**Kick-off: motorized six-legged walking tank, brick kit**

We sell building kits online to hobbyists aged twelve and up. They want a large machine that they build themselves and then drive. Our returns on motorized kits come mostly from stripped gears, dead motors and parts broken in the post, so this one has to survive both rough play and the courier.

What we need:

- 30,000 kits a year, selling at about €110, with an ex-works cost of no more than €32.
- Customers build it by hand, without tools or glue.
- It belongs to our 8 mm system: 4.8 mm pins and cross axles, studs 4.8 mm across and 1.7 mm high.
- Standing straight, it fits within 450 mm long, 250 mm wide and 250 mm high. It weighs no more than 1.5 kg.
- It walks at 75 mm/s or more on a level floor without toppling, and turns round within a 1.5 m circle, driven from our 2.4 GHz handset.
- A held leg or a forced head must do no damage.
- It has two guns, each throwing a dart at least 0.8 m. No dart may fit the small-parts gauge, 31.7 mm across and 57 mm at its deepest.
- Rechargeable 7.4 V supply, 30 minutes of walking per charge. It charges from a micro-B USB lead with a plug body up to 10.6 x 8.5 mm.
- Two spare outlets for our accessories, which use the four-pole stacking plug of 2 x 2 studs.
- Units closed at the factory survive a 1 m drop in the carton.
- Toy standards EN 71-1 and EN 62115 apply.

The maker is a toy-brick moulder. It has no paint line, and we can pay for about 15 minutes of factory handwork per kit. New moulds should earn their keep in other kits too.

**Design reasoning**

**What the legs have to carry**

I design for 1.3 kg, or 12.8 N. If three feet always stand, the middle one is alone on its side and carries 12.8 × 56 / (56 + 64) = 6.0 N. Of the other two, I estimate 4.5 N on the front one, under the head. The harder loads come from people: a hand holding a leg, a twist of the head, a push on a stiff joint. They decide more of the drivetrain than the weight does.

**Turning without losing the gait**

Six legs walk steadily as two tripods: front and rear on one side with the middle leg on the other. Separate motors for left and right would steer like a tracked vehicle, but the two sides drift. Half a turn out of step, the machine would stand on its two middle feet alone and tip.

So one motor drives all six cranks, and the body bends at a waist. The front cranks lie 96 mm ahead of the waist, and the centre of the two rear pairs 136 mm behind it. The waist turns 26.7 degrees each way, which gives a path radius of (96 cos 26.7° + 136) / sin 26.7° = 494 mm. Over the knees that is a circle of about 1.2 m, reckoned as for wheels. Both sides take equal strides, so the feet have to scrub in a curve.

A universal joint on the waist's axis carries the drive forward. Both motors and the battery sit behind it, so no lead has to flex there.

**A leg made from a crank and a link**

Each leg is a 15-hole beam riding on a crank pin with 8 mm throw. A 40 mm link guides its top, 40 mm above the pin. The sole is 93 mm below the pin, so the foot sweeps about 16 × (40 + 93) / 40 = 53 mm. I estimate that 44 mm of this is useful in each half turn. At 64 rpm that makes 2 × 44 × 1.07 = 94 mm/s, or perhaps 88 under load.

The foot hinges at the ankle against a spring: 0.6 mm wire, five coils, 0.89 N/mm, compressed 6 mm when fitted, so 5.3 N of preload. With the middle foot's 6.0 N at the toe, 24 mm ahead of the ankle, the spring 16 mm ahead sees 9 N and gives about 4 of its 5 mm, unless the heel touches first.

**Torque, and where it stops**

Lifting 12.8 N on 8 mm cranks asks 0.10 N m; with friction I allow 0.16 N m. The bought large motor turns 320 rpm. Gears of 12 to 36 teeth, then bevels of 12 to 20, reduce this five to one.

A current limit protects the motor, but not the gears from a hand on a leg. I therefore put a slip clutch inside the 36-tooth wheel, set for 0.22 N m. It gives 0.22 × 20/12 = 0.37 N m at the cranks, about 0.33 at the middle pair after losses, twice what a stride needs. It lies ahead of all three crank axles, so the legs keep their timing when it slips.

Four sprung arms, 1.6 mm thick, carry round noses in a notched drum. An arm is free over about 13 mm and bends an estimated 0.85 mm: 1.5 × 2,700 × 1.6 × 0.85 / 13² = 33 MPa, about half of acetal's yield; the arms' fatigue and creep have still to be worked out. The notch flanks slope only 25 degrees, so that the leading arms don't wedge.

**Holding the waist**

Scrubbing one front foot sideways, 4.5 N at a friction of 0.4, asks about 0.2 N m in mid-stride, and 0.27 N m at the front of the stride, where the toe is about 150 mm from the waist; the drive gives up to 0.35 N m. A medium motor drives a worm through 12 to 20 teeth, 33 to one in all, and turns the waist at 59 degrees a second. A plain gear train could let the head swing when the current stops; the worm's lead angle of 4.8 degrees holds it.

Two tillers, above and below the worm wheel, share the torque. Each has the same clutch hub as the walking drive, and together they slip at 0.44 N m. One hub mould thus serves three places, which the cost aim favours.

**Frames that a customer can close**

Both sections are boxes: two walls 64 mm apart between centres, with level frames between them. Gear centres of 16 and 24 mm fall on the 8 mm grid, so ordinary frames and beams carry the shafts.

The middle crank axle has two bevel meshes. It runs in two bearing beams whose inner faces are 24 mm apart, and the boss of the one behind the large bevel passes its thrust to the frame.

**Guns without a third motor**

A powered gun would need another motor and more gearing, which the cost aim doesn't allow. A dart pushed in by hand compresses a spring until a trigger hook drops into its notch. The spring has 0.19 N/mm and goes from 14 to 33.5 mm of compression, so it stores about 0.09 J. I estimate 5 m/s. From 190 mm up the fall takes 0.20 s, so the dart flies about 1 m.

The dart is 73 mm long and can't sink into the 57 mm gauge. Its nose is soft TPE, 16 mm across, and moulded onto the ABS shaft, in a grade that fuses with it. The shaft is a flat strip of 3.4 mm and enters by a slot of 3.6 mm, 12 mm deep. A bore as thick as a beam would also take beams, axles and pins; but a beam measures 7.4 mm, a pin 4.7 and an axle 4.4 at the least, so none of them passes the slot. The breech cap is welded on, so that the spring can't be reached.

**Materials and moulds**

At 30,000 kits, with many copies of the common pieces in a kit, injection moulding is the only sensible process for the plastic. Each piece is moulded in its own colour, since there is no paint line.

Beams, frames and armour are ABS. Pins, axles and clutch hubs are acetal, because they spring or slide. Acetal pinions, small bevels and worm run against nylon wheels. Beam walls have 1 degree of draft from a middle parting line. Frames and armour panels need side cores for their cross-facing holes.

Cross holes grip an axle with only 0.02 mm of interference, on short lands, so their moulds must be tuned to 0.01 mm.

**Power and leads**

The battery box stands on end at the tail and holds a bought two-cell 7.4 V, 500 mAh pack, a receiver board and four equal outlets. The motors take two of them through flat four-core leads; two stay free. Each outlet gives up to 0.98 A, and the controller stops a motor that has strained for a second.

Foam tape holds the pack. Two screws clamp the board between posts in the base and the lid, so that nothing heavy is loose in the post.

**Order of building, and repair**

The factory closes the battery box, guns and shock absorbers. The customer builds the right wall, then the gear decks and shafts while everything is open, then the motors and steering, and last the left wall piece by piece. The front section, turret, battery box and head follow, then armour, cranks and legs.

All large bevels are meshed with their crosses square to the deck; one tooth out shows as 18 degrees. Pins pull out again, but removing the walking clutch means taking off the front section, so that its shaft can slide out, and opening the rear one.

**Check against the brief**

- Size: met. Standing straight it is about 392 mm long, 215 mm wide and 227 mm high, against 450, 250 and 250 mm.
- Mass: met on the estimate of 1.3 kg against 1.5 kg; to be weighed.
- Walking speed, stability and turning circle: 88 mm/s and 1.2 m expected against 75 mm/s and 1.5 m. At the stride's peak of 0.47 A, a motor that stalls at 1.3 A slows the walk to 94 × (1.3 - 0.47) / (1.3 - 0.2) = 71 mm/s, so the mean over a stride must be worked out, and the gearing made faster if it falls short. All to be tested, since feet slip. There is no centre sensor, so the driver straightens the waist by eye.
- Held leg or forced head: to be tested. Dry friction may move the walking clutch between 0.17 and 0.31 N m. It slips at 0.76 A when set right; at the top end, with 0.2 A assumed for the unloaded motor, it would need 0.2 + 0.56 × 0.31 / 0.22 = 0.99 A. That is just over what the outlet gives, so the controller may have to stop the motor instead. Whether the small bevels' teeth bear 0.31 N m isn't shown: their root stress is still to be reckoned.
- Running time: on the same assumption a stride takes at most about 0.2 + 0.56 × 0.16 / 0.33 = 0.47 A, so 500 mAh lasts about an hour before steering and radio. To be tested against 30 minutes.
- Supply and spare outlets: met by the 7.4 V pack and two free outlets. USB charging and handset band: open. The window of at least 11.2 x 9 mm lets the plug in, but the board still needs a micro-B socket, which isn't in the model yet, and a 2.4 GHz radio specified.
- Dart range: 1 m expected; to be tested. Small-parts gauge: met by the whole dart, but the nose alone would fit, so its grip needs a pull test. What is pressed on by hand also comes off by hand, and leaves a hard dart: so the nose is moulded onto the shaft, which costs a second moulding step. Only this bond holds it, and the pull test has to prove it.
- EN 71-1, EN 62115 and the carton drop: to be tested. The slot in the gun's mouth is too flat for beams, axles and pins, and the projectile test must try them all the same.
- Building by hand: met as to tools and glue. The second plate of each foot goes onto five axles at once, at 14 to 22 N each. That is 70 to 110 N unless it is rocked on, and it is the stiffest step I know of. If children can't rock it on, its 1 mm lands must be shortened.
- 8 mm system and no paint: met, with 4.8 mm pins, 4.78 mm axles, studs of 4.8 x 1.7 mm and self-coloured plastic.
- Cost and factory minutes: not costed; both must be, against €32 and 15 minutes, before moulds are ordered. Shared pieces, two motors and hand-worked guns serve the cost. New moulds in other kits: no use is planned yet for those of the armour and guns, and one must be found.

design.py (build123d, millimetres) builds the pieces and their assembly, and ends with product, the parts list, where each made piece names the folder of its shop programs. Its other words: bodies: what moves as one, the first standing still; joins: how the copies of a body hold; joints: a tree, each at 0 in the pose drawn; stops: copies that meet at the end of a range; loops: pins that close a linkage; couples: gears, screws, belts and cables; followers: pushed along until they touch; springs: their two ends; cables: drawn only; order: each copy with the way it comes from, and how far; show: about six seconds of the product at work; yearly: how many are made in a year; spec: the ratings, loads, sizes and flows of such a product; drives: what moves each axis; balances: it walks, flies, swims or balances. Part 1 of 3:

FILE: design.py
"""MK-Hexa, a six-legged walking tank built from a brick kit. x is its left, y points to its tail, z is up."""

import math
from collections import defaultdict, namedtuple
from contextlib import contextmanager
from functools import cache

from build123d import *


# The brick system: 8 mm pitch, 4.9 mm pin holes with 6.2 mm counterbores, cross axles of nominally 4.8 mm, gears of module 1
PITCH = 8
BEAM_W, BEAM_T, THIN_T, FRAME_RIM = 7.4, 7.8, 3.8, 3.9
HOLE_D, CBORE_D, CBORE_FLOOR = 4.9, 6.2, 3.1
DRAFT, LEAST_DRAFT = 1.0, 0.6
PLAY = 0.2  # of what slides or turns outside the brick system's own fits
AXLE_D, AXLE_ARM, AXLE_FILLET, AXLE_END, AXLE_HEAD = 4.78, 1.84, 0.8, 0.2, 0.7
# A cross hole clears its axle, and grips only the tips of the arms, on four short lands; like all bricks, it needs a mould tuned to 0.01.
# Light lands slide with 14 to 22 N. Firm ones, 29 N, keep cranks and links on the ends of their axles against the 8 N of a skidding foot.
CROSS_ARM, CROSS_LEAD, GRIP, LIGHT_LAND, FIRM_LAND = 1.88, 0.8, 0.02, 1, 3
# A prong closes 0.2 mm at 18 N/mm: a pin goes in with 6 to 8 N and comes out with about 20 N, and its ridges hold 0.018 N m against turning.
PIN_D, PIN_BORE, PIN_SLOT, PIN_SLOT_ROOT, COLLAR_D, COLLAR_T = 4.8, 3.2, 1.8, 1.7, 5.9, 1.6
BARB_D, BARB_AT, BARB_LAND, PIN_TIP, TIP_D = 5.3, 7.05, 0.05, 7.9, 4.7
BARB_BACK = {"friction": 0.2, "smooth": 0.15}  # a smooth pin has no ridges to help, so its barb is steeper behind
RIDGE_D, RIDGE_W, RIDGE_TO = HOLE_D + 0.06, 0.8, 2.4
SNUG = 0.04  # interference of the small press fits outside the brick system
STUD_D, STUD_H = 4.8, 1.7
BUSH_D, BUSH_WAIST, BUSH_RIB = 7.4, 6.9, 1.3

# Gearing
MODULE, PRESSURE_ANGLE, BACKLASH = 1, 20, 0.2
PINION_TEETH, WHEEL_TEETH, GEAR_TEETH, PINION_SHIFT = 12, 36, 20, 0.3
SMALL_BEVEL_TEETH, LARGE_BEVEL_TEETH, BEVEL_TOE, BEVEL_BACK = 12, 20, 0.7, 12
FRAME_WINDOW, END_FLOAT = 4 * PITCH - BEAM_W, 0.1  # a gear's back stands so far from what takes its thrust
LONG_BUSH = 3 * PITCH - CBORE_FLOOR - BEVEL_BACK - 2 * END_FLOAT  # it fills the room between a large bevel and the frame
STEER_TEETH, WORM_PITCH_D, WORM_THREAD, WORM_LENGTH = 20, 12, 16, FRAME_WINDOW - 2 * END_FLOAT
GEAR_FACE, WORM_WHEEL_FACE, GEAR_WEB = 3.8, 6.8, 2.4
SPUR_RATIO, BEVEL_RATIO, STEER_SPUR_RATIO = WHEEL_TEETH / PINION_TEETH, LARGE_BEVEL_TEETH / SMALL_BEVEL_TEETH, GEAR_TEETH / PINION_TEETH
FORK_T, FORK_LENGTH, FORK_HUB, FORK_GAP, FORK_EAR = 12, 20, 9, 8, 6
TRUNNION_D, TRUNNION_SNAP, CROSS_T = 3, 0.7, 3.8

# Slip clutch: the round noses of a hub's four sprung arms rest in the notches of a drum, and pass a crest at 0.22 N m either way.
# The flanks are shallow, so that the two arms that lead can't wedge.
CLUTCH_BORE, CLUTCH_NOTCHES, NOTCH_DEPTH, NOTCH_FLANK, NOTCH_FILLET, CLUTCH_WEB, DRUM_D = 26.4, 12, 0.8, 25, 0.8, 1.5, 31
ARM_R, ARM_T, ARM_SWEEP, ARM_FILLET, SPOKE_W, NOSE_D, NOSE_PRELOAD = 12, 1.6, 75, 1.2, 3, 3, 0.2

# Armour panels: length, width, depth of the curve, and the free corners from the tip round to the base
PANEL_WALL, PANEL_FLAT, RAIL_T = 1.4, 10.5, 7.0
PANELS = {
    "long": (88, 24, 11.5, [(88, 6), (85, 9.5), (22, 24), (8, 24)]),
    "medium": (52, 24, 11.5, [(52, 3), (37, 21), (20, 22.5), (8, 22.5)]),
    "short": (44, 28, 10, [(44, 5), (29, 27), (16, 28), (8, 28)]),
    "wide": (56, 32, 11, [(56, 6), (47, 23), (30, 30.5), (8, 30.5)]),
    "large": (96, 36, 11, [(96, 8), (90, 18), (44, 36), (8, 36)]),
    "blade": (40, 22, 3, [(40, 6), (33, 17), (12, 22), (8, 22)]),
}
KNEE_NECK = 8
PANEL_HEEL, SCOOP_AT, SCOOP_IN, SCOOP_D = 3, 16, 7, 7
HOOD_OUT, HOOD_RISE = 1.5, 1.5  # the round lug beside the scoop stands out from the edge, its axis above the hem
SLIT, SLIT_AT, DIMPLE_D, DIMPLE_AT, MARKED = (20, 1.4, 0.4), 2, 2.6, (16, 8), ("blade", "wide")  # a slit along the rail and a dimple, on these panels
DISH_D, DISH_RISE, DISH_WALL, DISH_BOSS, DISH_STUD = 24, 5.2, 1.3, 8.2, 7.4

# Shock absorber and foot; the foot's holes are measured forward and down from the ankle
SHOCK_EYES, SHOCK_BODY, SHOCK_D, SHOCK_STROKE = 40, 23, 7.6, 5
SHOCK_CUFF_D, SHOCK_CUFF, SHOCK_LUG_D, SHOCK_LUG_OUT = 8.4, 6, 4.4, 5.4
ROD_D, ROD_REACH, ROD_SEAT, ROD_BARB, ROD_BARB_W, ROD_SLOT = 4.0, 9, 5.5, 5.0, 2.2, 1.4
SPRING_D, SPRING_WIRE, SPRING_COILS, SPRING_FREE = 7.2, 0.6, 5, 17.5
SPIGOT_D, SPIGOT_H = SPRING_D - 2 * SPRING_WIRE - 0.3, 3  # centres the spring on the rod
SPRING_FITTED = SHOCK_EYES - SHOCK_BODY - ROD_SEAT
FOOT_HOLES = {"ankle": (0, 0), "shock": (16, 8), "upper toe": (24, 9), "toe": (24, 17), "heel": (-4, 14)}

# Dart: a flat shaft with a soft nose. The slot in the gun's mouth, so long, is too flat for beams, axles, pins and foot plates.
DART_LENGTH, DART_T, DART_SLOT = 51.2, 3.4, 12
CATCH_AT, CATCH_DEPTH, CATCH_LEAN = 28.3, 1.3, 15  # the notch that the trigger holds
TANG = (10, 5.4, 3)  # inside the nose
TIP_LENGTH, TIP_ACROSS, TIP_FLATS, TIP_WALL, TIP_RECESS = 22, 16, 13, 1.2, (12, 10)

# Launcher
LAUNCHER_LENGTH, LAUNCHER_W, LAUNCHER_H, MOUTH = 72, 12, 13.6, -PITCH / 2
FINS, FIN_D, FIN_T, FIN_PITCH, FIRST_FIN = 8, 16, 3.4, 5, 9
CHAMBER_AT, CHAMBER, PISTON_T, PISTON_SPIGOT, CAP_T, CAP_SPIGOT = 27, (10.2, 8.7), 3.5, 8, 1.5, 4
TRIGGER_HEAD, TRIGGER_PIVOT, TRIGGER_BOSS, TRIGGER_W, TRIGGER_RANGE = (-1, 12.2), (10, 10), 5.8, 7.6, 9
DOWEL_D, DOWEL_LENGTH, CREST_Y, OVERTRAVEL = 2.5, 12, 10.4, 0.7  # the dart goes in so much further than the hook holds it
HOOK_AT, PISTON_STROKE = MOUTH + CATCH_AT - OVERTRAVEL, MOUTH + DART_LENGTH - CHAMBER_AT
TRIGGER_SPRING_AT, TRIGGER_SPRING_SEAT = 4.6, LAUNCHER_H / 2 - 1.3
# Outer diameter, wire, active coils, free and fitted length. The dart's spring gives 6.6 N latched and 0.085 J: 5 m/s, about 1 m of flight.
Coil = namedtuple("Coil", "outer wire coils free fitted")
COILS = {
    "spring": Coil(SPRING_D, SPRING_WIRE, SPRING_COILS, SPRING_FREE, SPRING_FITTED),
    "dart spring": Coil(7.2, 0.55, 16, 50, MOUTH + LAUNCHER_LENGTH - CAP_T - CHAMBER_AT - PISTON_T),
    "trigger spring": Coil(3.2, 0.3, 4, 7, 5),
}

# Motors, as sold: 24 mm across, with pin holes one pitch from the output
MOTOR_D, LARGE_MOTOR_LENGTH, MEDIUM_MOTOR_LENGTH, OUTPUT_D = 23.6, 56, 48, 8.4
# Gears, journals and thrust faces get a smear of silicone grease as they are built in; the clutches stay dry. Every port gives up to 0.98 A.
# The large motor runs 320 rpm and slips the clutch in the 36-tooth wheel at 0.76 A. Its 0.22 N m gives the middle cranks this peak, the rear ones 0.28 N m,
# and a stride asks 0.16 N m at most. The clutch lies ahead of all three crank axles, so the legs keep their timing; it slips at 58 % of the torque that twists an axle for good.
WALK_RATING = {"rated": 0.25, "peak": 0.33, "speed": 384}
# The medium motor runs 330 rpm and stalls at 0.09 N m. Through 12 to 20 teeth and the worm, 33 to one, this peak asks 0.04 N m of it (0.07 when dry).
# Scrubbing a front foot asks 0.2 N m, and the worm's 4.8 degree lead holds the angle. At a lock, or under a hand, the tillers' two clutches slip at 0.44 N m.
STEER_RATING = {"rated": 0.28, "peak": 0.35, "speed": 59}

# Battery box: a base and a lid that meet in a stepped seam, and what they hold
BOX_L, BOX_W, BOX_H, BOX_WALL = 63.8, 31.8, 32, 2
SEAM_LOW, SEAM_HIGH, SEAM_HALF, LIP_T, LIP_H = 20, 26, 14, 1.0, 1.3
BOARD_L, BOARD_W, BOARD_T, BOARD_Z = 58, 27, 1.6, 21.7
SCREW_X, SCREW_SEAT, SCREW_LENGTH = 21, 20, 9.5
# A port takes the stacking 2 x 2 brick plug: two studs
PORTS, PLUG_H = [(x, y) for y in (8, -8) for x in (-16, 16)], 9.6
KEY, KEY_AT, PORT_WINDOW, PORT_LEAD = (3, 12, 3), 2.6, (1.2, 10), 0.8  # the ridge's flank lies so far outside the port's middle
POLE_PITCH, CONTACT_W, CONTACT_T, TAIL, TAIL_HOLE_D = 2.54, 1.6, 0.38, (0.7, 2.8), 1
CONTACT_H = BOX_H + KEY[2] - 0.4 - BOARD_Z - BOARD_T
USB_W, USB_H, BUTTON = 11.4, 9, 7
SWITCH_CASE, SWITCH_H, SWITCH_TRAVEL, STEM_D, STEM_FOOT = (6, 6, 3.6), 7, 0.25, 3.5, (4.4, 1.6, 1)  # a standard tact switch; the foot's diameter, level and height
PACK, PAD, PAD_T, PACK_SOCKET, LEAD_D = (32.5, 25, 14.6), (30, 22), 1, (23, 8.5), 1.6

# Layout, in pitches: i across, j along, k up from the crank axles
CRANK_J = {"front": -20, "middle": 3, "rear": 15}
LEG_I = {"front": 7, "middle": 8, "rear": 7}
LINK_J = {"front": -15, "middle": -2, "rear": 10}  # where the guide link of each leg turns on the frame
LINK_K, LINK_LENGTH, ANKLE_K = 5, 5, -9
WAIST_J, BELLY_K, DECK_K, WALL_I = -8, -4, 6, 4
MOTOR_K, WORM_I = (PINION_TEETH + WHEEL_TEETH) * MODULE / 2 / PITCH, (STEER_TEETH * MODULE + WORM_PITCH_D) / 2 / PITCH
CRANK_POSE = 25  # degrees past the bottom of the front left crank
SHIN_LEAN, HIP_LEAN = 14, {"front": 14, "middle": 30, "rear": 22}
HIP_PANEL = {"front": "short", "middle": "medium", "rear": "medium"}
LAUNCHER_I, LAUNCHER_J, LAUNCHER_K = 3, -4, 9
DART_IN = {"left": 14, "right": 10}
STEER_RANGE, BOX_J = 26.7, 17  # at this angle the front section meets the steering frame
WAIST_FRAMES = (WAIST_J - 7, WAIST_J - 5)  # they stand on edge and carry the tillers
HEAD_J, STERN_J, ROOF_K = -23, 12, 13
BROW_SLOPE, CROWN_SLOPE, TAIL_SLOPE, HORN_SLOPE = 40, 2, 15, 41.4  # at these each lies on its rest
TAIL_LIFT = 15  # of the short link between roof and tail
ON_FLOOR = (Align.CENTER, Align.CENTER, Align.MIN)


# ---------------------------------------------------------------- beams, frames and connectors
# A liftarm is its arms and its holes, in pitches. A hole is "z" (through the flat), "x" or "y" (through the side), "cross", or "firm" (a cross with long lands).
def straight(n, kinds="z"):
    return [((0, 0), (n - 1, 0))], [(i, 0, kinds[i % len(kinds)]) for i in range(n)]


def bent(long, short, angle):
    """The long arm runs from hole 0 to the corner; the short arm turns off there by the angle."""
    c, s = math.cos(math.radians(angle)), math.sin(math.radians(angle))
    holes = [(i, 0, "z") for i in range(long)] + [(long - 1 + i * c, i * s, "z") for i in range(1, short)]
    return [((0, 0), (long - 1, 0)), ((long - 1, 0), holes[-1][:2])], holes


LIFTARMS = {
    **{f"beam {n}": straight(n) for n in (2, 3, 5, 6, 7, 9, 11, 13, 15)},
    **{f"flip beam {n}": straight(n, "zy") for n in (2, 3, 5, 7, 9, 11, 13)},
    "link": straight(6, ("firm", *"zzzzz")),
    "crank": straight(2, ("firm", "z")),
    "axle block": straight(2, ("cross",)),
    "cross block": straight(2, ("cross", "y")),
    "shock bracket": ([((0, 0), (5, 0)), ((2, 0), (2, 2))], [*[(i, 0, kind) for i, kind in enumerate("zzzyzy")], (2, 1, "z"), (2, 2, "z")]),
    "small L beam": bent(3, 3, 90),
    "bent beam": bent(7, 3, 53.13),
    "T beam": ([((0, 0), (3, 0)), ((3, -1), (3, 1))], [*[(i, 0, "z") for i in range(4)], (3, -1, "z"), (3, 1, "z")]),
    "knee bracket": ([((0, -2), (0, 2)), ((0, 0), (4, 0))], [(0, -2, "x"), (0, 2, "x"), (4, 0, "cross"), (0, -1, "z"), (0, 1, "z"), *[(i, 0, "z") for i in range(4)]]),
}


def frame_holes(length):
    """A frame 5 wide: holes through the flat and through the side take turns along it, and three go through each end."""
    half = length // 2
    return [(u, v, "z" if u % 2 else "y") for v in (-2, 2) for u in range(-half, half + 1)] + [(u, v, "x") for u in (-half, half) for v in (-1, 0, 1)]


def cross_section(d=AXLE_D, arm=AXLE_ARM):
    """The cross of an axle, or of the hole that takes one."""
    with BuildSketch() as cross:
        Rectangle(2 * d, arm)
        Rectangle(arm, 2 * d)
        fillet([v for v in cross.vertices() if math.hypot(v.X, v.Y) < arm], AXLE_FILLET)
        Circle(d / 2, mode=Mode.INTERSECT)
    return cross.sketch


def make_slab(outline, thickness, taper=DRAFT):
    """A flat piece about z = 0, drafted both ways from its parting line."""
    with BuildPart() as slab:
        extrude(outline, amount=thickness / 2, dir=(0, 0, 1))
        walls = [f for f in slab.faces() if abs(f.normal_at().Z) < 0.5]
        draft(walls, neutral_plane=Plane.XY, angle=taper)
        mirror(about=Plane.XY)
    return slab.part


def make_pin_hole(ends=(1, -1)):
    """The room of a pin hole along z, with a counterbore for the collar or the barb at each end named."""
    with BuildPart() as hole:
        Cylinder(HOLE_D / 2, PITCH)
        for end in ends:
            with Locations(Plane((0, 0, end * CBORE_FLOOR), z_dir=(0, 0, end))):
                Cone(CBORE_D / 2 - 0.02, CBORE_D / 2, PITCH / 2 - CBORE_FLOOR, align=(Align.CENTER, Align.CENTER, Align.MIN))
    return hole.part


def make_barb_room():
    """Beyond a hole that has no second counterbore, a notch in the wall beside it takes the pin's barb."""
    with BuildPart() as room:
        with BuildSketch(Plane.XY.offset(CBORE_FLOOR + 0.04)):
            Circle(BARB_D / 2 + 0.02)
        extrude(amount=1.2)
    return room.part


@cache
def make_cross_hole(depth=PITCH, guides=2 * CBORE_FLOOR, land=LIGHT_LAND):
    """The room of a cross hole along z. From each end: a round mouth, a cone that leads into the cross, the guides, a ramp and the lands."""
    r, grip = HOLE_D / 2, (AXLE_D - GRIP) / 2
    half = [(grip, land / 2), (r, land / 2 + 0.5), (r, guides / 2)]
    with BuildPart() as hole:
        with BuildSketch(Plane.XZ):
            Polygon((0, -guides / 2), *[(x, -z) for x, z in half[::-1]], *half, (0, guides / 2), align=None)
        revolve(axis=Axis.Z)
        extrude(cross_section(2 * HOLE_D, CROSS_ARM), amount=depth, both=True, mode=Mode.INTERSECT)
        with BuildSketch(Plane.XZ):
            for end in (1, -1):
                mouth = [(0, guides / 2 - CROSS_LEAD), (CROSS_ARM / 2 + 0.2, guides / 2 - CROSS_LEAD), (r + 0.04, guides / 2 - 0.05), (r + 0.1, depth / 2), (0, depth / 2)]
                Polygon(*[(x, end * z) for x, z in mouth][::end], align=None)
        revolve(axis=Axis.Z)
    return hole.part


HOLE_TURN = {"z": (0, 0, 0), "cross": (0, 0, 0), "firm": (0, 0, 0), "x": (0, 90, 0), "y": (-90, 0, 0)}


def hole_place(u, v, kind):
    return Location((u * PITCH, v * PITCH, 0), HOLE_TURN[kind])


def make_liftarm(name):
    arms, holes = LIFTARMS[name]
    ends = [end for arm in arms for end in arm]
    with BuildSketch() as outline:
        for (u0, v0), (u1, v1) in arms:
            with Locations(((u0 + u1) * PITCH / 2, (v0 + v1) * PITCH / 2)):
                SlotCenterToCenter(math.hypot(u1 - u0, v1 - v0) * PITCH, BEAM_W, rotation=math.degrees(math.atan2(v1 - v0, u1 - u0)))
        for u, v, kind in holes:
            if kind in "xy" and (u, v) in ends:
                with Locations((u * PITCH, v * PITCH)):
                    RectangleRounded(BEAM_W, BEAM_W, 0.6)
    slab, pin_hole, crosses = make_slab(outline.sketch, BEAM_T), make_pin_hole(), {"cross": make_cross_hole(), "firm": make_cross_hole(land=FIRM_LAND)}
    with BuildPart() as liftarm:
        add(slab)
        add([hole_place(*hole) * crosses.get(hole[2], pin_hole) for hole in holes], mode=Mode.SUBTRACT)
    return liftarm.part


def make_frame(length):
    """Inside the window a groove stands for each counterbore, so that the side cores draw outward only."""
    holes, long, wide = frame_holes(length), (length - 1) * PITCH, 4 * PITCH
    with BuildSketch() as outline:
        RectangleRounded(long + 2 * FRAME_RIM, wide + 2 * FRAME_RIM, FRAME_RIM)
        Rectangle(long - BEAM_W, FRAME_WINDOW, mode=Mode.SUBTRACT)
        for u, v, kind in holes:
            if kind == "y":
                with Locations((u * PITCH, math.copysign(wide / 2 - CBORE_FLOOR - 1, v))):
                    Rectangle(CBORE_D, 2, mode=Mode.SUBTRACT)
        Rectangle(long - 2 * CBORE_FLOOR, 2 * PITCH + CBORE_D, mode=Mode.SUBTRACT)
    slab = make_slab(outline.sketch, BEAM_T)
    room = {ends: make_pin_hole(ends) for ends in ((1, -1), (1,), (-1,))}
    with BuildPart() as frame:
        add(slab)
        add([hole_place(u, v, kind) * room[(1, -1) if kind == "z" else (1,) if (u if kind == "x" else v) > 0 else (-1,)] for u, v, kind in holes], mode=Mode.SUBTRACT)
    return frame.part


def make_bearing_beam():
    """A beam of three holes. A boss round its middle hole, toward +z, passes a bevel's thrust on to the frame."""
    beam_3 = make_liftarm("beam 3")
    with BuildPart() as bearing:
        add(beam_3)
        with Locations((PITCH, 0, 0)):
            Cylinder(BUSH_WAIST / 2, LONG_BUSH - BEAM_T / 2, align=ON_FLOOR)
            Cylinder(HOLE_D / 2, PITCH, align=ON_FLOOR, mode=Mode.SUBTRACT)
    return bearing.part


def make_roller():
    with BuildSketch() as outline:
        Circle(BEAM_W / 2)
    slab, pin_hole = make_slab(outline.sketch, BEAM_T), make_pin_hole()
    with BuildPart() as roller:
        add(slab)
        add(pin_hole, mode=Mode.SUBTRACT)
    return roller.part


# ---------------------------------------------------------------- pins, axles and bushes
def prong(start=0, kind="friction"):
    """Radius and height along the last pitch of a pin: the barb's back, its land and its lead-in."""
    crest = BARB_AT + BARB_BACK[kind]
    return [(r, start + z) for r, z in ((PIN_D / 2, BARB_AT), (BARB_D / 2, crest), (BARB_D / 2, crest + BARB_LAND), (TIP_D / 2, PIN_TIP))]


def make_prong_room(start=0):
    """Along z: the slot between two prongs, and the flanks off their barb, so that it passes the hole when they close."""
    with BuildPart() as room:
        with BuildSketch(Plane.XY.offset(start + BARB_AT - 0.1)):
            Circle(PITCH / 2)
            SlotOverall(BARB_D + 0.02, PIN_D + 0.02, mode=Mode.SUBTRACT)
        extrude(amount=PITCH / 2)
        with BuildSketch(Plane.XZ):
            with Locations((0, start + PITCH)):
                SlotOverall(2 * (PITCH - PIN_SLOT_ROOT), PIN_SLOT, rotation=90)
        extrude(amount=PITCH / 2, both=True)
    return room.part


def make_ridges(start, end):
    """Two friction ridges along z, toward +x and -x, with a lead-in at each end."""
    foot, crest = PIN_D / 2 - 0.2, RIDGE_D / 2
    with BuildPart() as ridges:
        with BuildSketch(Plane.XZ):
            Polygon((foot, start - 0.6), (crest, start), (crest, end), (foot, end + 0.6), align=None)
        revolve(axis=Axis.Z)
        Box(PITCH, RIDGE_W, 8 * PITCH, mode=Mode.INTERSECT)
    return ridges.part


def make_pin(pitches=1, kind="friction"):
    """Along z, the collar at z = 0: one pitch below it, and one or two above. A window through the middle pitch of a long pin lets its ridges give."""
    collar, last = [(COLLAR_D / 2, COLLAR_T / 2), (PIN_D / 2, COLLAR_T / 2)], (pitches - 1) * PITCH
    upper, lower = collar + prong(last, kind), [(r, -z) for r, z in collar + prong(0, kind)]
    rooms = [make_prong_room(last), Rot(180, 0, 0) * make_prong_room()]
    spans = [(-RIDGE_TO, -COLLAR_T / 2), (last + COLLAR_T / 2, last + RIDGE_TO)] + [(PITCH / 2 - 0.2, PITCH / 2 + 0.6)] * (pitches - 1)
    ridges = [make_ridges(*span) for span in spans if kind == "friction"]
    with BuildPart() as pin:
        with BuildSketch(Plane.XZ):
            Polygon(*lower[::-1], *upper, (PIN_BORE / 2, last + PIN_TIP), (PIN_BORE / 2, -PIN_TIP), align=None)
        revolve(axis=Axis.Z)
        for ridge in ridges:
            add(ridge)
        add(rooms, mode=Mode.SUBTRACT)
        if pitches > 1:
            with BuildSketch(Plane.XZ):
                with Locations((0, PITCH / 2 + 0.2)):
                    SlotOverall(PITCH - COLLAR_T, PIN_SLOT, rotation=90)
            extrude(amount=PITCH / 2, both=True, mode=Mode.SUBTRACT)
    return pin.part


def make_friction_pin():
    return make_pin()


def make_long_pin():
    return make_pin(2)


def make_smooth_pin():
    return make_pin(kind="smooth")


def make_axle(pitches):
    """Along z, about its middle."""
    half = pitches * PITCH / 2 - AXLE_END
    with BuildPart() as axle:
        extrude(cross_section(), amount=half, both=True)
        with BuildSketch(Plane.XZ):
            for end in (1, -1):
                Polygon(*[(AXLE_D / 2 - 0.5, end * half), (AXLE_D / 2 + 0.5, end * (half - 1)), (AXLE_D / 2 + 0.5, end * half)][::end], align=None)
        revolve(axis=Axis.Z, mode=Mode.SUBTRACT)
    return axle.part


def make_stop_axle(pitches):
    """An axle whose head, at +z, lies in a counterbore."""
    axle = make_axle(pitches)
    with BuildPart() as stop_axle:
        add(axle)
        with Locations((0, 0, (pitches - 1) * PITCH / 2 + CBORE_FLOOR + 0.05)):
            Cylinder(COLLAR_D / 2, AXLE_HEAD, align=ON_FLOOR)
    return stop_axle.part


def make_bush(length=BEAM_T):
    """A rib runs round each end and round its middle."""
    cross_hole = make_cross_hole(length + 0.2)
    with BuildPart() as bush:
        Cylinder(BUSH_WAIST / 2, length)
        with Locations(*[(0, 0, n * (length - BUSH_RIB) / 2) for n in (-1, 0, 1)]):
            Cylinder(BUSH_D / 2, BUSH_RIB)
        add(cross_hole, mode=Mode.SUBTRACT)
    return bush.part


def make_long_bush():
    return make_bush(LONG_BUSH)


def make_knee_hub(angle):
    """An angle connector: its cross hole, turned by the angle, is keyed on the knee axle, and its pin along x takes the base of a panel."""
    face = KNEE_NECK
    with BuildSketch() as outline:
        Circle(BEAM_W / 2)
        with Locations((face / 2 - 0.05, 0)):
            Rectangle(face - 0.1, BEAM_W)
        with Locations((face - 2.9, 0)):
            RectangleRounded(2.6, 4, 0.6, mode=Mode.SUBTRACT)
    slab, cross_hole = make_slab(outline.sketch, BEAM_T), Rot(0, 0, angle) * make_cross_hole()
    socket = Plane((face, 0, 0), Vector(0, 1, 0), Vector(1, 0, 0))
    room, ridges = socket * make_prong_room(), socket * make_ridges(COLLAR_T / 2, RIDGE_TO)
    with BuildPart() as hub:
        add(slab)
        with BuildSketch():
            bore = [(face + COLLAR_T / 2, 0), (face + COLLAR_T / 2, PIN_BORE / 2), (face + PIN_TIP, PIN_BORE / 2)]
            Polygon((face - 0.5, 0), *bore, *[(face + z, r) for r, z in prong()[::-1]], (face - 0.5, PIN_D / 2), align=None)
        revolve(axis=Axis.X)
        add(ridges)
        add([room, cross_hole], mode=Mode.SUBTRACT)
    return hub.part


# ---------------------------------------------------------------- gears and universal joint
def tooth_flank(teeth, shift=0.0, addendum=1.0):
    """Radius and half angle of a tooth at its root, at the foot of its involute, half way up and at its tip."""
    alpha = math.radians(PRESSURE_ANGLE)
    pitch_r, involute = teeth * MODULE / 2, lambda a: math.tan(a) - a
    base_r, root_r, tip_r = pitch_r * math.cos(alpha), pitch_r + (shift - 1.25) * MODULE, pitch_r + (shift + addendum) * MODULE
    at_base = (math.pi * MODULE / 2 + 2 * shift * MODULE * math.tan(alpha) - BACKLASH / 2) / (2 * pitch_r) + involute(alpha)
    foot_r = max(base_r, root_r + 0.2)
    return [(r, at_base - involute(math.acos(min(base_r / r, 1)))) for r in (root_r, foot_r, (foot_r + tip_r) / 2, tip_r)]


def gear_outline(teeth, shift=0.0, addendum=1.0):
    flank, step = tooth_flank(teeth, shift, addendum), 2 * math.pi / teeth
    point = lambda n, k, side: (flank[k][0] * math.cos(a := n * step + side * flank[k][1]), flank[k][0] * math.sin(a))
    with BuildSketch() as outline:
        with BuildLine():
            for n in range(teeth):
                for side in (-1, 1):
                    Line(point(n, 0, side), point(n, 1, side))
                    ThreePointArc(*[point(n, k, side) for k in (1, 2, 3)])
                Line(point(n, 3, -1), point(n, 3, 1))
                Line(point(n, 0, 1), point(n + 1, 0, -1))
        make_face()
    return outline.sketch


def make_spur_gear(teeth, shift=0.0, addendum=1.0, windows=0):
    outline, cross_hole = gear_outline(teeth, shift, addendum), make_cross_hole()
    with BuildPart() as gear:
        extrude(outline, amount=GEAR_FACE / 2, both=True)
        Cylinder(min(BUSH_D / 2, tooth_flank(teeth, shift)[0][0] - 0.05), BEAM_T)
        if windows:
            with PolarLocations(teeth * MODULE / 4 + 1.1, 4, start_angle=45):
                Cylinder(windows / 2, GEAR_FACE, mode=Mode.SUBTRACT)
        add(cross_hole, mode=Mode.SUBTRACT)
    return gear.part


def make_pinion():
    return make_spur_gear(PINION_TEETH, PINION_SHIFT, 0.9)


def make_gear():
    return make_spur_gear(GEAR_TEETH, -PINION_SHIFT, windows=3)


def make_worm_wheel():
    """Its hub ends in a seat for the counterbore above and below, which holds it in place until the axle comes."""
    reach = PITCH - CBORE_FLOOR - END_FLOAT
    outline, cross_hole = gear_outline(STEER_TEETH), make_cross_hole(2 * reach + 0.2, BEAM_T)
    with BuildPart() as wheel:
        extrude(outline, amount=WORM_WHEEL_FACE / 2, both=True)
        with Locations(*[Plane((0, 0, end * GEAR_WEB / 2), z_dir=(0, 0, end)) for end in (1, -1)]):
            Cylinder(tooth_flank(STEER_TEETH)[0][0] - 1.8, BEAM_T, align=ON_FLOOR, mode=Mode.SUBTRACT)
        Cylinder(BUSH_D / 2, BEAM_T)
        Cylinder(COLLAR_D / 2, 2 * reach)
        add(cross_hole, mode=Mode.SUBTRACT)
    return wheel.part


def detent(tip, depth):
    """The corners of a notch that points along +x: its flanks meet at that radius, and it is so deep."""
    half = depth / math.tan(math.radians(NOTCH_FLANK))
    return [(tip - depth, -half), (tip, 0), (tip - depth, half)]


def make_drum_room():
    """The notched pocket of a clutch, open toward +z, and the bore in its web, which runs on the hub when it slips."""
    with BuildPart() as room:
        with BuildSketch(Plane.XY.offset(CLUTCH_WEB - BEAM_T / 2)) as pocket:
            Circle(CLUTCH_BORE / 2)
            with PolarLocations(0, CLUTCH_NOTCHES, start_angle=ARM_SWEEP):
                Polygon(*detent(CLUTCH_BORE / 2 + NOTCH_DEPTH, 2 * NOTCH_DEPTH), align=None)
            fillet([v for v in pocket.vertices() if math.hypot(v.X, v.Y) > (CLUTCH_BORE + NOTCH_DEPTH) / 2], NOTCH_FILLET)
        extrude(amount=BEAM_T)
        draft([f for f in room.faces() if abs(f.normal_at().Z) < 0.5], neutral_plane=Plane.XY, angle=-LEAST_DRAFT)
        Cylinder((BUSH_D + PLAY) / 2, PITCH)
    return room.part


def make_clutch_hub():
    """Two spokes carry an arm each way, so that it slips alike in both directions. The noses are drawn into their notches by the preload."""
    width, cross_hole = BEAM_T - CLUTCH_WEB - END_FLOAT, make_cross_hole()
    seated, overhang = CLUTCH_BORE / 2 + NOTCH_DEPTH - NOSE_D / 2 / math.cos(math.radians(NOTCH_FLANK)), 2
    with BuildSketch() as star:
        Circle(ARM_R + ARM_T / 2)
        with Locations(*[Rot(0, 0, spoke + way * ARM_SWEEP) * Pos(seated + NOSE_PRELOAD, 0) for spoke in (0, 180) for way in (1, -1)]):
            Circle(NOSE_D / 2)
        Circle(ARM_R - ARM_T / 2, mode=Mode.SUBTRACT)
        Rectangle(2 * (ARM_R * math.cos(math.radians(ARM_SWEEP)) - overhang), DRUM_D, mode=Mode.SUBTRACT)
        Rectangle(2 * ARM_R, SPOKE_W)
        fillet([v for v in star.vertices() if abs(v.Y) < SPOKE_W], ARM_FILLET)
    arms = make_slab(star.sketch, width, LEAST_DRAFT)
    with BuildPart() as hub:
        add(Pos(0, 0, (BEAM_T - width) / 2) * arms)
        Cylinder(BUSH_D / 2, BEAM_T)
        add(cross_hole, mode=Mode.SUBTRACT)
    return hub.part


def make_wheel():
    """The 36-tooth wheel is the drum of the walking clutch."""
    outline = gear_outline(WHEEL_TEETH, -PINION_SHIFT)
    with BuildSketch() as rim:
        Circle(DRUM_D / 2)
    drum, room = make_slab(rim.sketch, BEAM_T), make_drum_room()
    with BuildPart() as wheel:
        add(drum)
        extrude(outline, amount=GEAR_FACE / 2, both=True)
        add(room, mode=Mode.SUBTRACT)
    return wheel.part


TILLER_HOLES = [(n, 0, "z") for n in range(3, WAIST_J - WAIST_FRAMES[0] + 1)]


def make_tiller():
    """A beam along +x from the drum of a steering clutch."""
    length = TILLER_HOLES[-1][0] * PITCH
    with BuildSketch() as outline:
        Circle(DRUM_D / 2)
        with Locations((length / 2, 0)):
            SlotCenterToCenter(length, BEAM_W)
        fillet([v for v in outline.vertices() if DRUM_D / 4 < v.X < DRUM_D / 2], 3)
    slab, room, pin_hole = make_slab(outline.sketch, BEAM_T), make_drum_room(), make_pin_hole()
    with BuildPart() as tiller:
        add(slab)
        add([room, *[hole_place(*hole) * pin_hole for hole in TILLER_HOLES]], mode=Mode.SUBTRACT)
        with Locations((DRUM_D / 2 + 2, 0)):
            Cylinder(2.1, PITCH, mode=Mode.SUBTRACT)  # it cores out the neck
    return tiller.part


def make_bevel_gear(teeth, mate, end=BEVEL_BACK):
    """The apex of its cones is the origin, and its back lies toward +z. The teeth are those of the spur gear on its back cone."""
    cone, distance = math.atan2(teeth, mate), MODULE * math.hypot(teeth, mate) / 2
    virtual = teeth / math.cos(cone)
    flank = tooth_flank(virtual, addendum=0.9)
    along, out = Vector(math.sin(cone), 0, math.cos(cone)), Vector(math.cos(cone), 0, -math.sin(cone))
    heel = lambda r, angle=0.0: along * distance + out * (r * math.cos(angle) - virtual * MODULE / 2) + Vector(0, r * math.sin(angle), 0)
    half_gap = [(r, math.pi / virtual - angle) for r, angle in flank]
    half_gap.append((flank[-1][0] + 0.5, half_gap[-1][1] + 0.3 / flank[-1][0]))
    corners = [heel(r, angle) for r, angle in half_gap] + [heel(r, -angle) for r, angle in half_gap[::-1]]
    gap = Solid.make_loft([Wire.make_polygon([c * f for c in corners]) for f in (BEVEL_TOE - 0.15, 1.45)], ruled=True)
    tip, toe = heel(flank[-1][0]), heel(flank[-1][0]) * BEVEL_TOE
    back = min(end, tip.Z + 3.2)
    cross_hole = Pos(0, 0, BEVEL_BACK - 3) * make_cross_hole(BEVEL_BACK, 5.8)
    with BuildPart() as gear:
        with BuildSketch(Plane.XZ):
            hub = [(BUSH_D / 2, back), (BUSH_D / 2, end)] if back < end else []
            dish = [(0, toe.Z + 1.4), (toe.X - 1.6, toe.Z + 1.4)] if teeth > mate else [(0, toe.Z)]
            Polygon(*dish, (toe.X, toe.Z), (tip.X, tip.Z), (tip.X, back), *hub, (0, end), align=None)
        revolve(axis=Axis.Z)
        add([Rot(0, 0, (n + 0.5) * 360 / teeth) * gap for n in range(teeth)], mode=Mode.SUBTRACT)
        add(cross_hole, mode=Mode.SUBTRACT)
    return gear.part


def make_small_bevel():
    return make_bevel_gear(SMALL_BEVEL_TEETH, LARGE_BEVEL_TEETH, FRAME_WINDOW / 2 - END_FLOAT)


def make_large_bevel():
    return make_bevel_gear(LARGE_BEVEL_TEETH, SMALL_BEVEL_TEETH)


def make_worm():
    """One right-handed start along z; a gap of the thread faces +x at z = 0. Its hubs are thrust collars, as wide as the thread's root."""
    lead, pitch_r, slope = math.pi * MODULE, WORM_PITCH_D / 2, math.tan(math.radians(PRESSURE_ANGLE))
    root_r, tip_r = pitch_r - 1.25 * MODULE, pitch_r + 0.9 * MODULE
    half = lambda r: lead / 4 + BACKLASH / 2 + (r - pitch_r) * slope
    with BuildSketch(Plane.XZ) as section:
        Polygon((root_r, -half(root_r)), (tip_r + 0.2, -half(tip_r + 0.2)), (tip_r + 0.2, half(tip_r + 0.2)), (root_r, half(root_r)), align=None)
    turn, cross_hole = sweep(section.sketch, Helix(lead, lead, pitch_r), is_frenet=True), make_cross_hole(WORM_LENGTH + 0.2, WORM_LENGTH - 2)
    with BuildPart() as worm:
        Cylinder(tip_r, WORM_THREAD, rotation=(0, 0, 90))
        chamfer(worm.edges().filter_by(GeomType.CIRCLE), 2.4)
        for n in range(-4, 4):
            add(Pos(0, 0, n * lead) * turn, mode=Mode.SUBTRACT)
        Cylinder(root_r - 0.05, WORM_LENGTH)
        add(cross_hole, mode=Mode.SUBTRACT)
    return worm.part


def make_fork_gap():
    """The room between a fork's ears opens toward -x. A channel with a ramp leads each trunnion to its hole."""
    depth, ridge = FORK_LENGTH - FORK_HUB, FORK_T / 2 - TRUNNION_SNAP
    opening = depth * math.tan(math.radians(LEAST_DRAFT))
    with BuildPart() as gap:
        with BuildSketch(Plane.XZ) as section:
            Polygon((-depth, -FORK_GAP / 2 - opening), (depth, opening - FORK_GAP / 2), (depth, FORK_GAP / 2 - opening), (-depth, FORK_GAP / 2 + opening), align=None)
            fillet(section.vertices().group_by(Axis.X)[-1], 1)
        extrude(amount=PITCH / 2 + 1, both=True)
        with BuildSketch(Plane.XZ):
            half = [(0, ridge), (-TRUNNION_D / 2, ridge), (-FORK_EAR / 2, ridge + 0.2), (-depth, ridge + 0.2)]
            Polygon(*half, *[(x, -z) for x, z in half[::-1]], align=None)
        extrude(amount=TRUNNION_D / 2 + 0.05, both=True)
    return gap.part


def make_joint_fork():
    """The centre of the joint is the origin, the hub lies toward +x, and the ears' holes run along z."""
    cross_hole, gap = make_cross_hole(FORK_HUB + 1, FORK_HUB - 1), make_fork_gap()
    with BuildSketch() as outline:
        Circle(FORK_EAR / 2)
        with Locations((FORK_LENGTH / 2, 0)):
            Rectangle(FORK_LENGTH, FORK_EAR)
        with Locations((FORK_LENGTH - FORK_HUB / 2, 0)):
            Rectangle(FORK_HUB, BEAM_W)
    slab = make_slab(outline.sketch, FORK_T)
    with BuildPart() as fork:
        add(slab)
        add(gap, mode=Mode.SUBTRACT)
        Cylinder(TRUNNION_D / 2 + 0.1, FORK_T, mode=Mode.SUBTRACT)
        add(Location((FORK_LENGTH - FORK_HUB / 2, 0, 0), (0, 90, 0)) * cross_hole, mode=Mode.SUBTRACT)
    return fork.part


def make_joint_cross():
    """Four trunnions, along x and y, go right through the forks' ears, which spring over them."""
    shoulder = FORK_GAP / 2 - END_FLOAT
    with BuildPart() as cross:
        for turn in ((0, 90, 0), (90, 0, 0)):
            Cylinder(TRUNNION_D / 2, FORK_T, rotation=turn)
        chamfer(cross.edges().filter_by(GeomType.CIRCLE), 0.2)
        with BuildSketch():
            RectangleRounded(2 * shoulder, 2 * shoulder, 2)
        extrude(amount=CROSS_T / 2, both=True)
    return cross.part


# ---------------------------------------------------------------- armour
def panel_curve(size, sink=0.0):
    """Across a panel: where its flat ends, a point half way round and its outer edge, sunk below the face."""
    _, width, depth, _ = PANELS[size]
    run = width + 1 - PANEL_FLAT
    radius = (run**2 + depth**2) / (2 * depth)
    sweep_angle = math.asin(run / radius)
    return [(PANEL_FLAT + (radius - sink) * math.sin(a), BEAM_W / 2 - radius + (radius - sink) * math.cos(a)) for a in (0, sweep_angle / 2, sweep_angle)]


def panel_hem(size):
    """The height at which a steep panel is cut off level, so that its outer edge keeps a land."""
    (y0, z0), _, (y1, z1) = panel_curve(size)
    radius = ((y1 - y0) ** 2 + (z0 - z1) ** 2) / (2 * (z0 - z1))
    return z0 - radius + math.sqrt(radius**2 - (PANELS[size][1] - y0) ** 2) - 1


def make_under_panel(size, sink=0.0, margin=2):
    """All that lies under the curved face of a panel, sunk by so much."""
    length, curve = PANELS[size][0], panel_curve(size, sink)
    with BuildPart() as under:
        with BuildSketch(Plane.YZ.offset(-margin)):
            with BuildLine():
                ThreePointArc(*curve)
                Polyline(curve[2], (curve[2][0] + margin, curve[2][1]), (curve[2][0] + margin, -20 - margin), (-margin, -20 - margin), (-margin, curve[0][1]), curve[0])
            make_face()
        extrude(amount=length + 2 * margin)
    return under.part


def panel_holes(size):
    """In mm: the rail's holes across, two sockets in the base, and the hole in the scoop."""
    length, width, _, _ = PANELS[size]
    rail = [((n * PITCH + PITCH / 2, PITCH / 2, 0), "y") for n in range(1, length // PITCH - (2 if length > 80 else 1))]
    sockets = [((PITCH / 2, (n + 0.5) * PITCH, 0), "x") for n in range(1 if size == "blade" else 2)]
    return rail + sockets + ([] if size == "blade" else [((SCOOP_AT, width - SCOOP_IN, -PITCH / 2), "z")])


def make_panel_rooms(size):
    """What the side cores and the scoop's pin take out of a panel."""
    hole = make_pin_hole((-1,))
    rooms = defaultdict(list)
    for centre, kind in panel_holes(size):
        rooms[kind].append(Location(centre, HOLE_TURN[kind]) * hole)
        if kind == "z":
            rooms[kind].append(Pos(centre) * Pos(0, 0, CBORE_FLOOR) * Cone(SCOOP_D / 2, SCOOP_D / 2 + 0.3, PITCH, align=(Align.CENTER, Align.CENTER, Align.MIN)))
    return rooms


def make_hood(size):
    """The round lug between a panel's scoop and its edge."""
    _, width, _, corners = PANELS[size]
    start, end, hem = width - SCOOP_IN + SCOOP_D / 2, corners[-1][1] + HOOD_OUT, panel_hem(size)
    with BuildPart() as hood:
        with BuildSketch(Plane.XZ.offset(-end)):
            with Locations((SCOOP_AT, hem + HOOD_RISE)):
                Circle(BEAM_W / 2)
                Rectangle(BEAM_W, PITCH, align=(Align.CENTER, Align.MAX))
        extrude(amount=end - start)
        with BuildSketch(Plane.XY.offset(hem)):
            with Locations((SCOOP_AT, (start + end) / 2)):
                Rectangle(BEAM_W - 0.02, end - start - 0.02)
        extrude(amount=PITCH, taper=2 * DRAFT, mode=Mode.INTERSECT)
    return hood.part


def make_panel(size, hand=1):
    """The base is at x = 0, the rail with its pin holes runs along y = 0, and the face looks up and curves down toward +y."""
    length, width, _, corners = PANELS[size]
    holes, edge, low = panel_holes(size), (PITCH - BEAM_T) / 2, -BEAM_W / 2
    rail_end = max(x for (x, _, _), kind in holes if kind == "y") + BEAM_W / 2
    base_end = max(y for (_, y, _), kind in holes if kind == "x") + BEAM_W / 2
    with BuildSketch() as plan:
        Polygon((edge, edge), (length, edge), *corners, (PITCH, width - PANEL_HEEL), (edge, width - PANEL_HEEL), align=None)
        fillet([v for v in plan.vertices() if v.X > PITCH + 1], 1.2)
    face, back, rooms, barb_room = make_under_panel(size), make_under_panel(size, PANEL_WALL), make_panel_rooms(size), make_barb_room()
    with BuildPart() as ribs:
        with BuildSketch(Plane.XY.offset(low)):
            near, far = edge + 0.1, RAIL_T - 0.04
            Polygon((near, near), (rail_end, near), (rail_end, far), (far, far), (far, base_end), (near, base_end), align=None)
        extrude(amount=BEAM_W + 1)
        draft([f for f in ribs.faces() if abs(f.normal_at().Z) < 0.5], neutral_plane=Plane.XY.offset(low), angle=-LEAST_DRAFT)
        for (x, y, z), kind in holes:
            if kind == "z":
                with Locations((x, y, z - BEAM_T / 2)):
                    Cone(SCOOP_D / 2 + 0.9, SCOOP_D / 2 + 1.3, 2 * PITCH, align=(Align.CENTER, Align.CENTER, Align.MIN))
    hood = make_hood(size) - make_under_panel(size, PANEL_WALL - 0.1) if rooms["z"] else None
    with BuildPart() as panel:
        extrude(Pos(0, 0, panel_hem(size)) * plan.sketch, amount=20, dir=(0, 0, 1))
        add(back, mode=Mode.SUBTRACT)
        add(ribs.part)
        add(face, mode=Mode.INTERSECT)
        if hood:
            add(hood)
        if size in MARKED:
            with BuildSketch(Plane.XY.offset(BEAM_W / 2)):
                with Locations((PITCH / 2 + SLIT[0] / 2, SLIT_AT)):
                    SlotOverall(*SLIT[:2])
                with Locations(DIMPLE_AT):
                    Circle(DIMPLE_D / 2)
            extrude(amount=-SLIT[2], mode=Mode.SUBTRACT)
        add([room for group in rooms.values() for room in group], mode=Mode.SUBTRACT)
        add([Location(centre, HOLE_TURN[kind]) * barb_room for centre, kind in holes if kind != "z"], mode=Mode.SUBTRACT)
        with BuildSketch(Plane.XY.offset(low)):
            with Locations((RAIL_T - 0.06, PITCH / 2 - BARB_D / 2 - 0.2)):
                Rectangle(1.44, RAIL_T - 0.5, align=Align.MIN)  # a slot in the rail for the barb in the corner socket
        extrude(amount=BEAM_W - PANEL_WALL - 0.3, taper=LEAST_DRAFT, mode=Mode.SUBTRACT)
        if hand < 0:
            mirror(about=Plane.XZ, mode=Mode.REPLACE)
    return panel.part


def make_dish():
    """Its rim lies on z = 0, and a pin holds it by the hole through its boss, with the barb in the hollow stud."""
    r, top, boss, stud = DISH_D / 2, DISH_RISE + 1, DISH_BOSS / 2, DISH_STUD / 2
    rooms = [Pos(0, 0, BEAM_T / 2) * room for room in (make_pin_hole((-1,)), make_barb_room())]
    with BuildPart() as dish:
        with BuildSketch(Plane.XZ):
            with BuildLine():
                Polyline((r - DISH_WALL, 0.3), (r - DISH_WALL, 0), (r, 0), (r, 1))
                ThreePointArc((r, 1), (0.7 * r, 1 + 0.66 * DISH_RISE), (stud + 0.1, top))
                Polyline((stud + 0.1, top), (stud, BEAM_T), (0, BEAM_T), (0, 0), (boss, 0), (boss + 0.1, top - DISH_WALL - 0.1))
                ThreePointArc((boss + 0.1, top - DISH_WALL - 0.1), (0.66 * r, 0.66 * DISH_RISE - 0.3), (r - DISH_WALL, 0.3))
            make_face()
        revolve(axis=Axis.Z)
        add(rooms, mode=Mode.SUBTRACT)
    return dish.part


# ---------------------------------------------------------------- shock absorber and foot
def make_shock_bore():
    with BuildPart() as bore:
        with BuildSketch(Plane.YZ.offset(SHOCK_BODY)):
            Circle(ROD_D / 2 + 0.22)
        extrude(amount=4.5 - SHOCK_BODY, taper=LEAST_DRAFT)
    return bore.part


def make_shock_body():
    """The eye is at the origin with its hole along z, and the tube runs along +x. The rod's barbs ride in the window."""
    with BuildSketch() as outline:
        Circle(BEAM_W / 2)
    eye, pin_hole, bore = make_slab(outline.sketch, BEAM_T), make_pin_hole(), make_shock_bore()
    catch = SHOCK_BODY - ROD_REACH + 1.5
    with BuildPart() as body:
        add(eye)
        with BuildSketch(Plane.YZ.offset(2)):
            Circle(SHOCK_D / 2 - 0.15)
        extrude(amount=SHOCK_BODY - 2)
        with Locations((SHOCK_BODY - SHOCK_CUFF / 2, 0, 0)):
            Cylinder(SHOCK_CUFF_D / 2, SHOCK_CUFF, rotation=(0, 90, 0))
            Cylinder(SHOCK_LUG_D / 2, 2 * SHOCK_LUG_OUT)
        add(bore, mode=Mode.SUBTRACT)
        with Locations((catch - (SHOCK_STROKE + 1.5) / 2, 0, 0)):
            Box(SHOCK_STROKE + 1.5, ROD_BARB_W + 0.4, PITCH + 1, mode=Mode.SUBTRACT)
        add(pin_hole, mode=Mode.SUBTRACT)
    return body.part


def make_shock_rod():
    """The eye is at the origin with its hole along z, and the rod runs along +x to its split, barbed end."""
    with BuildSketch() as outline:
        Circle(BEAM_W / 2)
    eye, pin_hole = make_slab(outline.sketch, BEAM_T), make_pin_hole()
    tip = SHOCK_EYES - SHOCK_BODY + ROD_REACH
    with BuildPart() as rod:
        add(eye)
        with BuildSketch():
            Polygon((2.6, 0), (tip, 0), (tip, ROD_D / 2 - 0.3), (tip - 0.5, ROD_D / 2), (ROD_SEAT + SPIGOT_H, ROD_D / 2), (ROD_SEAT + SPIGOT_H - 1, SPIGOT_D / 2), (ROD_SEAT, SPIGOT_D / 2),
                    (ROD_SEAT, SPRING_D / 2), (ROD_SEAT - 1.2, SPRING_D / 2), (ROD_SEAT - 1.2, 2.2), (2.6, 2.2), align=None)
        revolve(axis=Axis.X)
        with BuildSketch(Plane.XZ):
            Polygon((tip - 1.5, -ROD_BARB / 2), (tip - 1.2, -ROD_BARB / 2), (tip, -1.5), (tip, 1.5), (tip - 1.2, ROD_BARB / 2), (tip - 1.5, ROD_BARB / 2), align=None)
        extrude(amount=ROD_BARB_W / 2, both=True)
        with Locations((tip, 0, 0)):
            Box(2 * ROD_REACH, ROD_D + 1, ROD_SLOT, mode=Mode.SUBTRACT)
        add(pin_hole, mode=Mode.SUBTRACT)
    return rod.part


def make_spring(name="spring"):
    coil = COILS[name]
    with BuildPart() as spring:
        with BuildSketch():
            Circle(coil.outer / 2)
            Circle(coil.outer / 2 - coil.wire, mode=Mode.SUBTRACT)
        extrude(amount=coil.fitted)
    return spring.part


def make_foot_plate():
    """The ankle is the origin; +x runs forward and +y down."""
    h = FOOT_HOLES
    with BuildSketch() as outline:
        for a, b in (("ankle", "shock"), ("shock", "upper toe"), ("shock", "toe"), ("ankle", "heel"), ("heel", "shock")):
            (x0, y0), (x1, y1) = h[a], h[b]
            with Locations(((x0 + x1) / 2, (y0 + y1) / 2)):
                Rectangle(math.dist(h[a], h[b]), 5, rotation=math.degrees(math.atan2(y1 - y0, x1 - x0)))
        Polygon(h["ankle"], h["shock"], h["heel"], align=None)
        Polygon(h["shock"], h["upper toe"], h["toe"], align=None)
        with Locations(*h.values()):
            Circle(BEAM_W / 2)
    cross_hole = make_cross_hole(PITCH, THIN_T)
    with BuildPart() as plate:
        extrude(outline.sketch, amount=THIN_T / 2, both=True)
        add([Pos(x, y) * cross_hole for x, y in h.values()], mode=Mode.SUBTRACT)
    return plate.part


# ---------------------------------------------------------------- launcher and dart
LAUNCHER_RAIL, BREECH = 2 * PITCH, MOUTH + LAUNCHER_LENGTH  # its row of holes below the bore, and its rear end
LAUNCHER_HOLES = [(n * PITCH, -LAUNCHER_RAIL) for n in range(LAUNCHER_LENGTH // PITCH)]
CREST_HOLES = [(n * PITCH, CREST_Y) for n in (2, 3, 4, 5)]
HOOK_TIP = BEAM_W / 2 - CATCH_DEPTH + 0.1


def make_launcher_bore():
    """A flat slot at the mouth guides the dart. Behind it the bore is wide enough for the trigger's hook, up to a step that stops the plunger; then comes the spring's chamber."""
    with BuildPart() as bore:
        with BuildSketch(Plane.YZ.offset(MOUTH)):
            Rectangle(BEAM_W + PLAY, DART_T + PLAY)
        extrude(amount=DART_SLOT, taper=-LEAST_DRAFT)
        with BuildSketch(Plane.YZ.offset(MOUTH + DART_SLOT)):
            Rectangle(BEAM_W + 0.5, BEAM_T + PLAY)
        extrude(amount=CHAMBER_AT - MOUTH - DART_SLOT, taper=-LEAST_DRAFT)
        with BuildSketch(Plane.YZ.offset(CHAMBER_AT)):
            Rectangle(*CHAMBER)
        extrude(amount=BREECH - CHAMBER_AT, taper=-LEAST_DRAFT)
    return bore.part


def make_launcher_mouth():
    with BuildPart() as mouth:
        with BuildSketch(Plane.YZ.offset(MOUTH + 1)):
            Rectangle(BEAM_W + PLAY, DART_T + PLAY)
        extrude(amount=-1, taper=-30)
    return mouth.part

def make_trigger_room():
    """From above: the slot between the crest's cheeks, the hook's window into the bore, and the pocket of the trigger's spring."""
    with BuildPart() as room:
        with BuildSketch(Plane.ZX.offset(LAUNCHER_H / 2)):
            with Locations((0, (MOUTH + BREECH) / 2)):
                Rectangle(TRIGGER_W + PLAY, LAUNCHER_LENGTH + 2)
        extrude(amount=2 * PITCH, taper=-LEAST_DRAFT)
        with BuildSketch(Plane.ZX.offset(LAUNCHER_H / 2)):
            with Locations((0, HOOK_AT - 1.4)):
                Rectangle(TRIGGER_W + PLAY, 7)
        extrude(amount=BEAM_W / 2 - LAUNCHER_H / 2)
        with Locations((TRIGGER_SPRING_AT, TRIGGER_SPRING_SEAT, 0)):
            Cylinder(COILS["trigger spring"].outer / 2 + PLAY, 2, rotation=(-90, 0, 0), align=ON_FLOOR)
    return room.part


def make_launcher():
    """The bore runs along x from the mouth; y is up, and the holes of the rail and the crest run along z."""
    high, last = LAUNCHER_H / 2, BREECH - PITCH / 2
    with BuildSketch() as below:
        with Locations((last / 2, 4.5 - LAUNCHER_RAIL - BEAM_W / 2 + 3)):
            RectangleRounded(last + BEAM_W, 15, 3.2)
        with Locations(*[(x, -high - 2.6) for x in range(PITCH, LAUNCHER_LENGTH - PITCH, 2 * PITCH)]):
            SlotOverall(13, 3.6, mode=Mode.SUBTRACT)
    with BuildSketch() as side:
        with Locations(((MOUTH + BREECH) / 2, 0)):
            Rectangle(LAUNCHER_LENGTH, LAUNCHER_H)
        for x0, x1 in ((MOUTH, MOUTH + 5), (TRIGGER_PIVOT[0] - 4, CREST_HOLES[-1][0] + 4)):
            with Locations(((x0 + x1) / 2, CREST_Y / 2 + 1.9)):
                RectangleRounded(x1 - x0, CREST_Y + 3.8, 2)
    rail, tube, pin_hole = make_slab(below.sketch, BEAM_T), make_slab(side.sketch, LAUNCHER_W), make_pin_hole()
    rooms = [make_launcher_bore(), make_launcher_mouth(), make_trigger_room()]
    with BuildPart() as launcher:
        add(tube)
        for n in range(FINS):
            with BuildSketch(Plane.YZ.offset(FIRST_FIN + n * FIN_PITCH)):
                RectangleRounded(LAUNCHER_H - 0.4, FIN_D, 5)
            extrude(amount=FIN_T)
        add(rail)
        add([Pos(x, y) * pin_hole for x, y in LAUNCHER_HOLES], mode=Mode.SUBTRACT)
        with Locations(*CREST_HOLES):
            Cylinder(HOLE_D / 2, FIN_D, mode=Mode.SUBTRACT)
        with Locations(TRIGGER_PIVOT):
            Cylinder((DOWEL_D + PLAY) / 2, FIN_D, mode=Mode.SUBTRACT)
        for room in rooms:
            add(room, mode=Mode.SUBTRACT)
    return launcher.part


def make_trigger():
    """In the launcher's coordinates. A finger presses its round head down; behind the pivot its arm rests on the tube, and its hook has a ramp in front."""
    rest, seat, lean = LAUNCHER_H / 2, TRIGGER_SPRING_SEAT + COILS["trigger spring"].fitted, math.tan(math.radians(CATCH_LEAN))
    (head_x, head_y), (pivot_x, pivot_y), top = TRIGGER_HEAD, TRIGGER_PIVOT, seat + 2.4
    back = lambda y: (HOOK_AT - (BEAM_W / 2 - y) * lean, y)
    with BuildSketch() as outline:
        Polygon((head_x, seat), (pivot_x - 2, seat), (pivot_x, pivot_y - 2), (HOOK_AT - 7, rest), (HOOK_AT - 4.4, rest), (HOOK_AT - 4.4, HOOK_TIP + 1.9), (HOOK_AT - 1.2, HOOK_TIP),
                back(HOOK_TIP), back(rest), (HOOK_AT - 1, rest + 2.6), (pivot_x, top), (head_x, top), align=None)
        with Locations(TRIGGER_HEAD):
            Circle(BEAM_W / 2)
        with Locations(TRIGGER_PIVOT):
            Circle(TRIGGER_BOSS / 2)
    slab = make_slab(outline.sketch, TRIGGER_W, LEAST_DRAFT)
    with BuildPart() as trigger:
        add(slab)
        with Locations((TRIGGER_SPRING_AT, seat + 0.5, 0)):
            Cylinder(1.15, 2, rotation=(90, 0, 0), align=ON_FLOOR)  # it centres the spring
        with Locations((head_x, head_y)):
            Cylinder(HOLE_D / 2, PITCH, mode=Mode.SUBTRACT)
        with Locations(TRIGGER_PIVOT):
            Cylinder((DOWEL_D - SNUG) / 2, PITCH, mode=Mode.SUBTRACT)
    return trigger.part


def make_dowel():
    with BuildPart() as dowel:
        Cylinder(DOWEL_D / 2, DOWEL_LENGTH, align=ON_FLOOR)
    return dowel.part


def make_spigot(length):
    """A hollow post on z = 0 that centres the dart's spring."""
    coil = COILS["dart spring"]
    r = coil.outer / 2 - coil.wire - PLAY
    with BuildPart() as spigot:
        Cone(r, r - 0.3, length, align=ON_FLOOR)
        Cone(r - 1.6, r - 1.4, length, align=ON_FLOOR, mode=Mode.SUBTRACT)
    return spigot.part


def make_plunger():
    """Its face, which pushes the dart, is z = 0."""
    spigot = make_spigot(PISTON_SPIGOT)
    with BuildPart() as plunger:
        with BuildSketch():
            RectangleRounded(CHAMBER[0] - PLAY, CHAMBER[1] - PLAY, 0.6)
        extrude(amount=PISTON_T, taper=LEAST_DRAFT)
        add(Pos(0, 0, PISTON_T) * spigot)
    return plunger.part


def make_breech_cap():
    """Its flange lies below z = 0 and is welded to the launcher's end, so that the spring can't be reached."""
    opening, spigot = 2 * (BREECH - CHAMBER_AT - CAP_T) * math.tan(math.radians(LEAST_DRAFT)) - 0.1, make_spigot(CAP_SPIGOT)
    with BuildPart() as cap:
        with BuildSketch():
            RectangleRounded(LAUNCHER_H, LAUNCHER_W, 0.6)
        extrude(amount=-CAP_T)
        with BuildSketch():
            RectangleRounded(CHAMBER[0] + opening, CHAMBER[1] + opening, 0.6)
        extrude(amount=CAP_T)
        add(Pos(0, 0, CAP_T) * spigot)
    return cap.part


def make_tang():
    """It lies ahead of the dart's shoulder and narrows toward the point; the nose is moulded round it."""
    with BuildPart() as tang:
        with BuildSketch(Plane.YZ.offset(0.5)):
            Rectangle(*TANG[1:])
        extrude(amount=-TANG[0] - 0.5, taper=DRAFT)
    return tang.part


def make_dart():
    """A flat strip along +x from the shoulder of its nose; y is up. It has a notch on both edges, so it loads either way up."""
    r = BEAM_W / 2
    floor, lean = r - CATCH_DEPTH, math.tan(math.radians(CATCH_LEAN))
    with BuildSketch() as outline:
        Rectangle(DART_LENGTH - r, BEAM_W, align=(Align.MIN, Align.CENTER))
        with Locations((DART_LENGTH - r, 0)):
            Circle(r)
        for side in (1, -1):
            notch = [(CATCH_AT - 5.2, r + 0.2), (CATCH_AT - 2.5, floor), (CATCH_AT - CATCH_DEPTH * lean, floor), (CATCH_AT + 0.2 * lean, r + 0.2)]
            Polygon(*[(x, side * y) for x, y in notch][::side], align=None, mode=Mode.SUBTRACT)
    shaft, tang = make_slab(outline.sketch, DART_T), make_tang()
    with BuildPart() as dart:
        add(shaft)
        add(tang)
    return dart.part
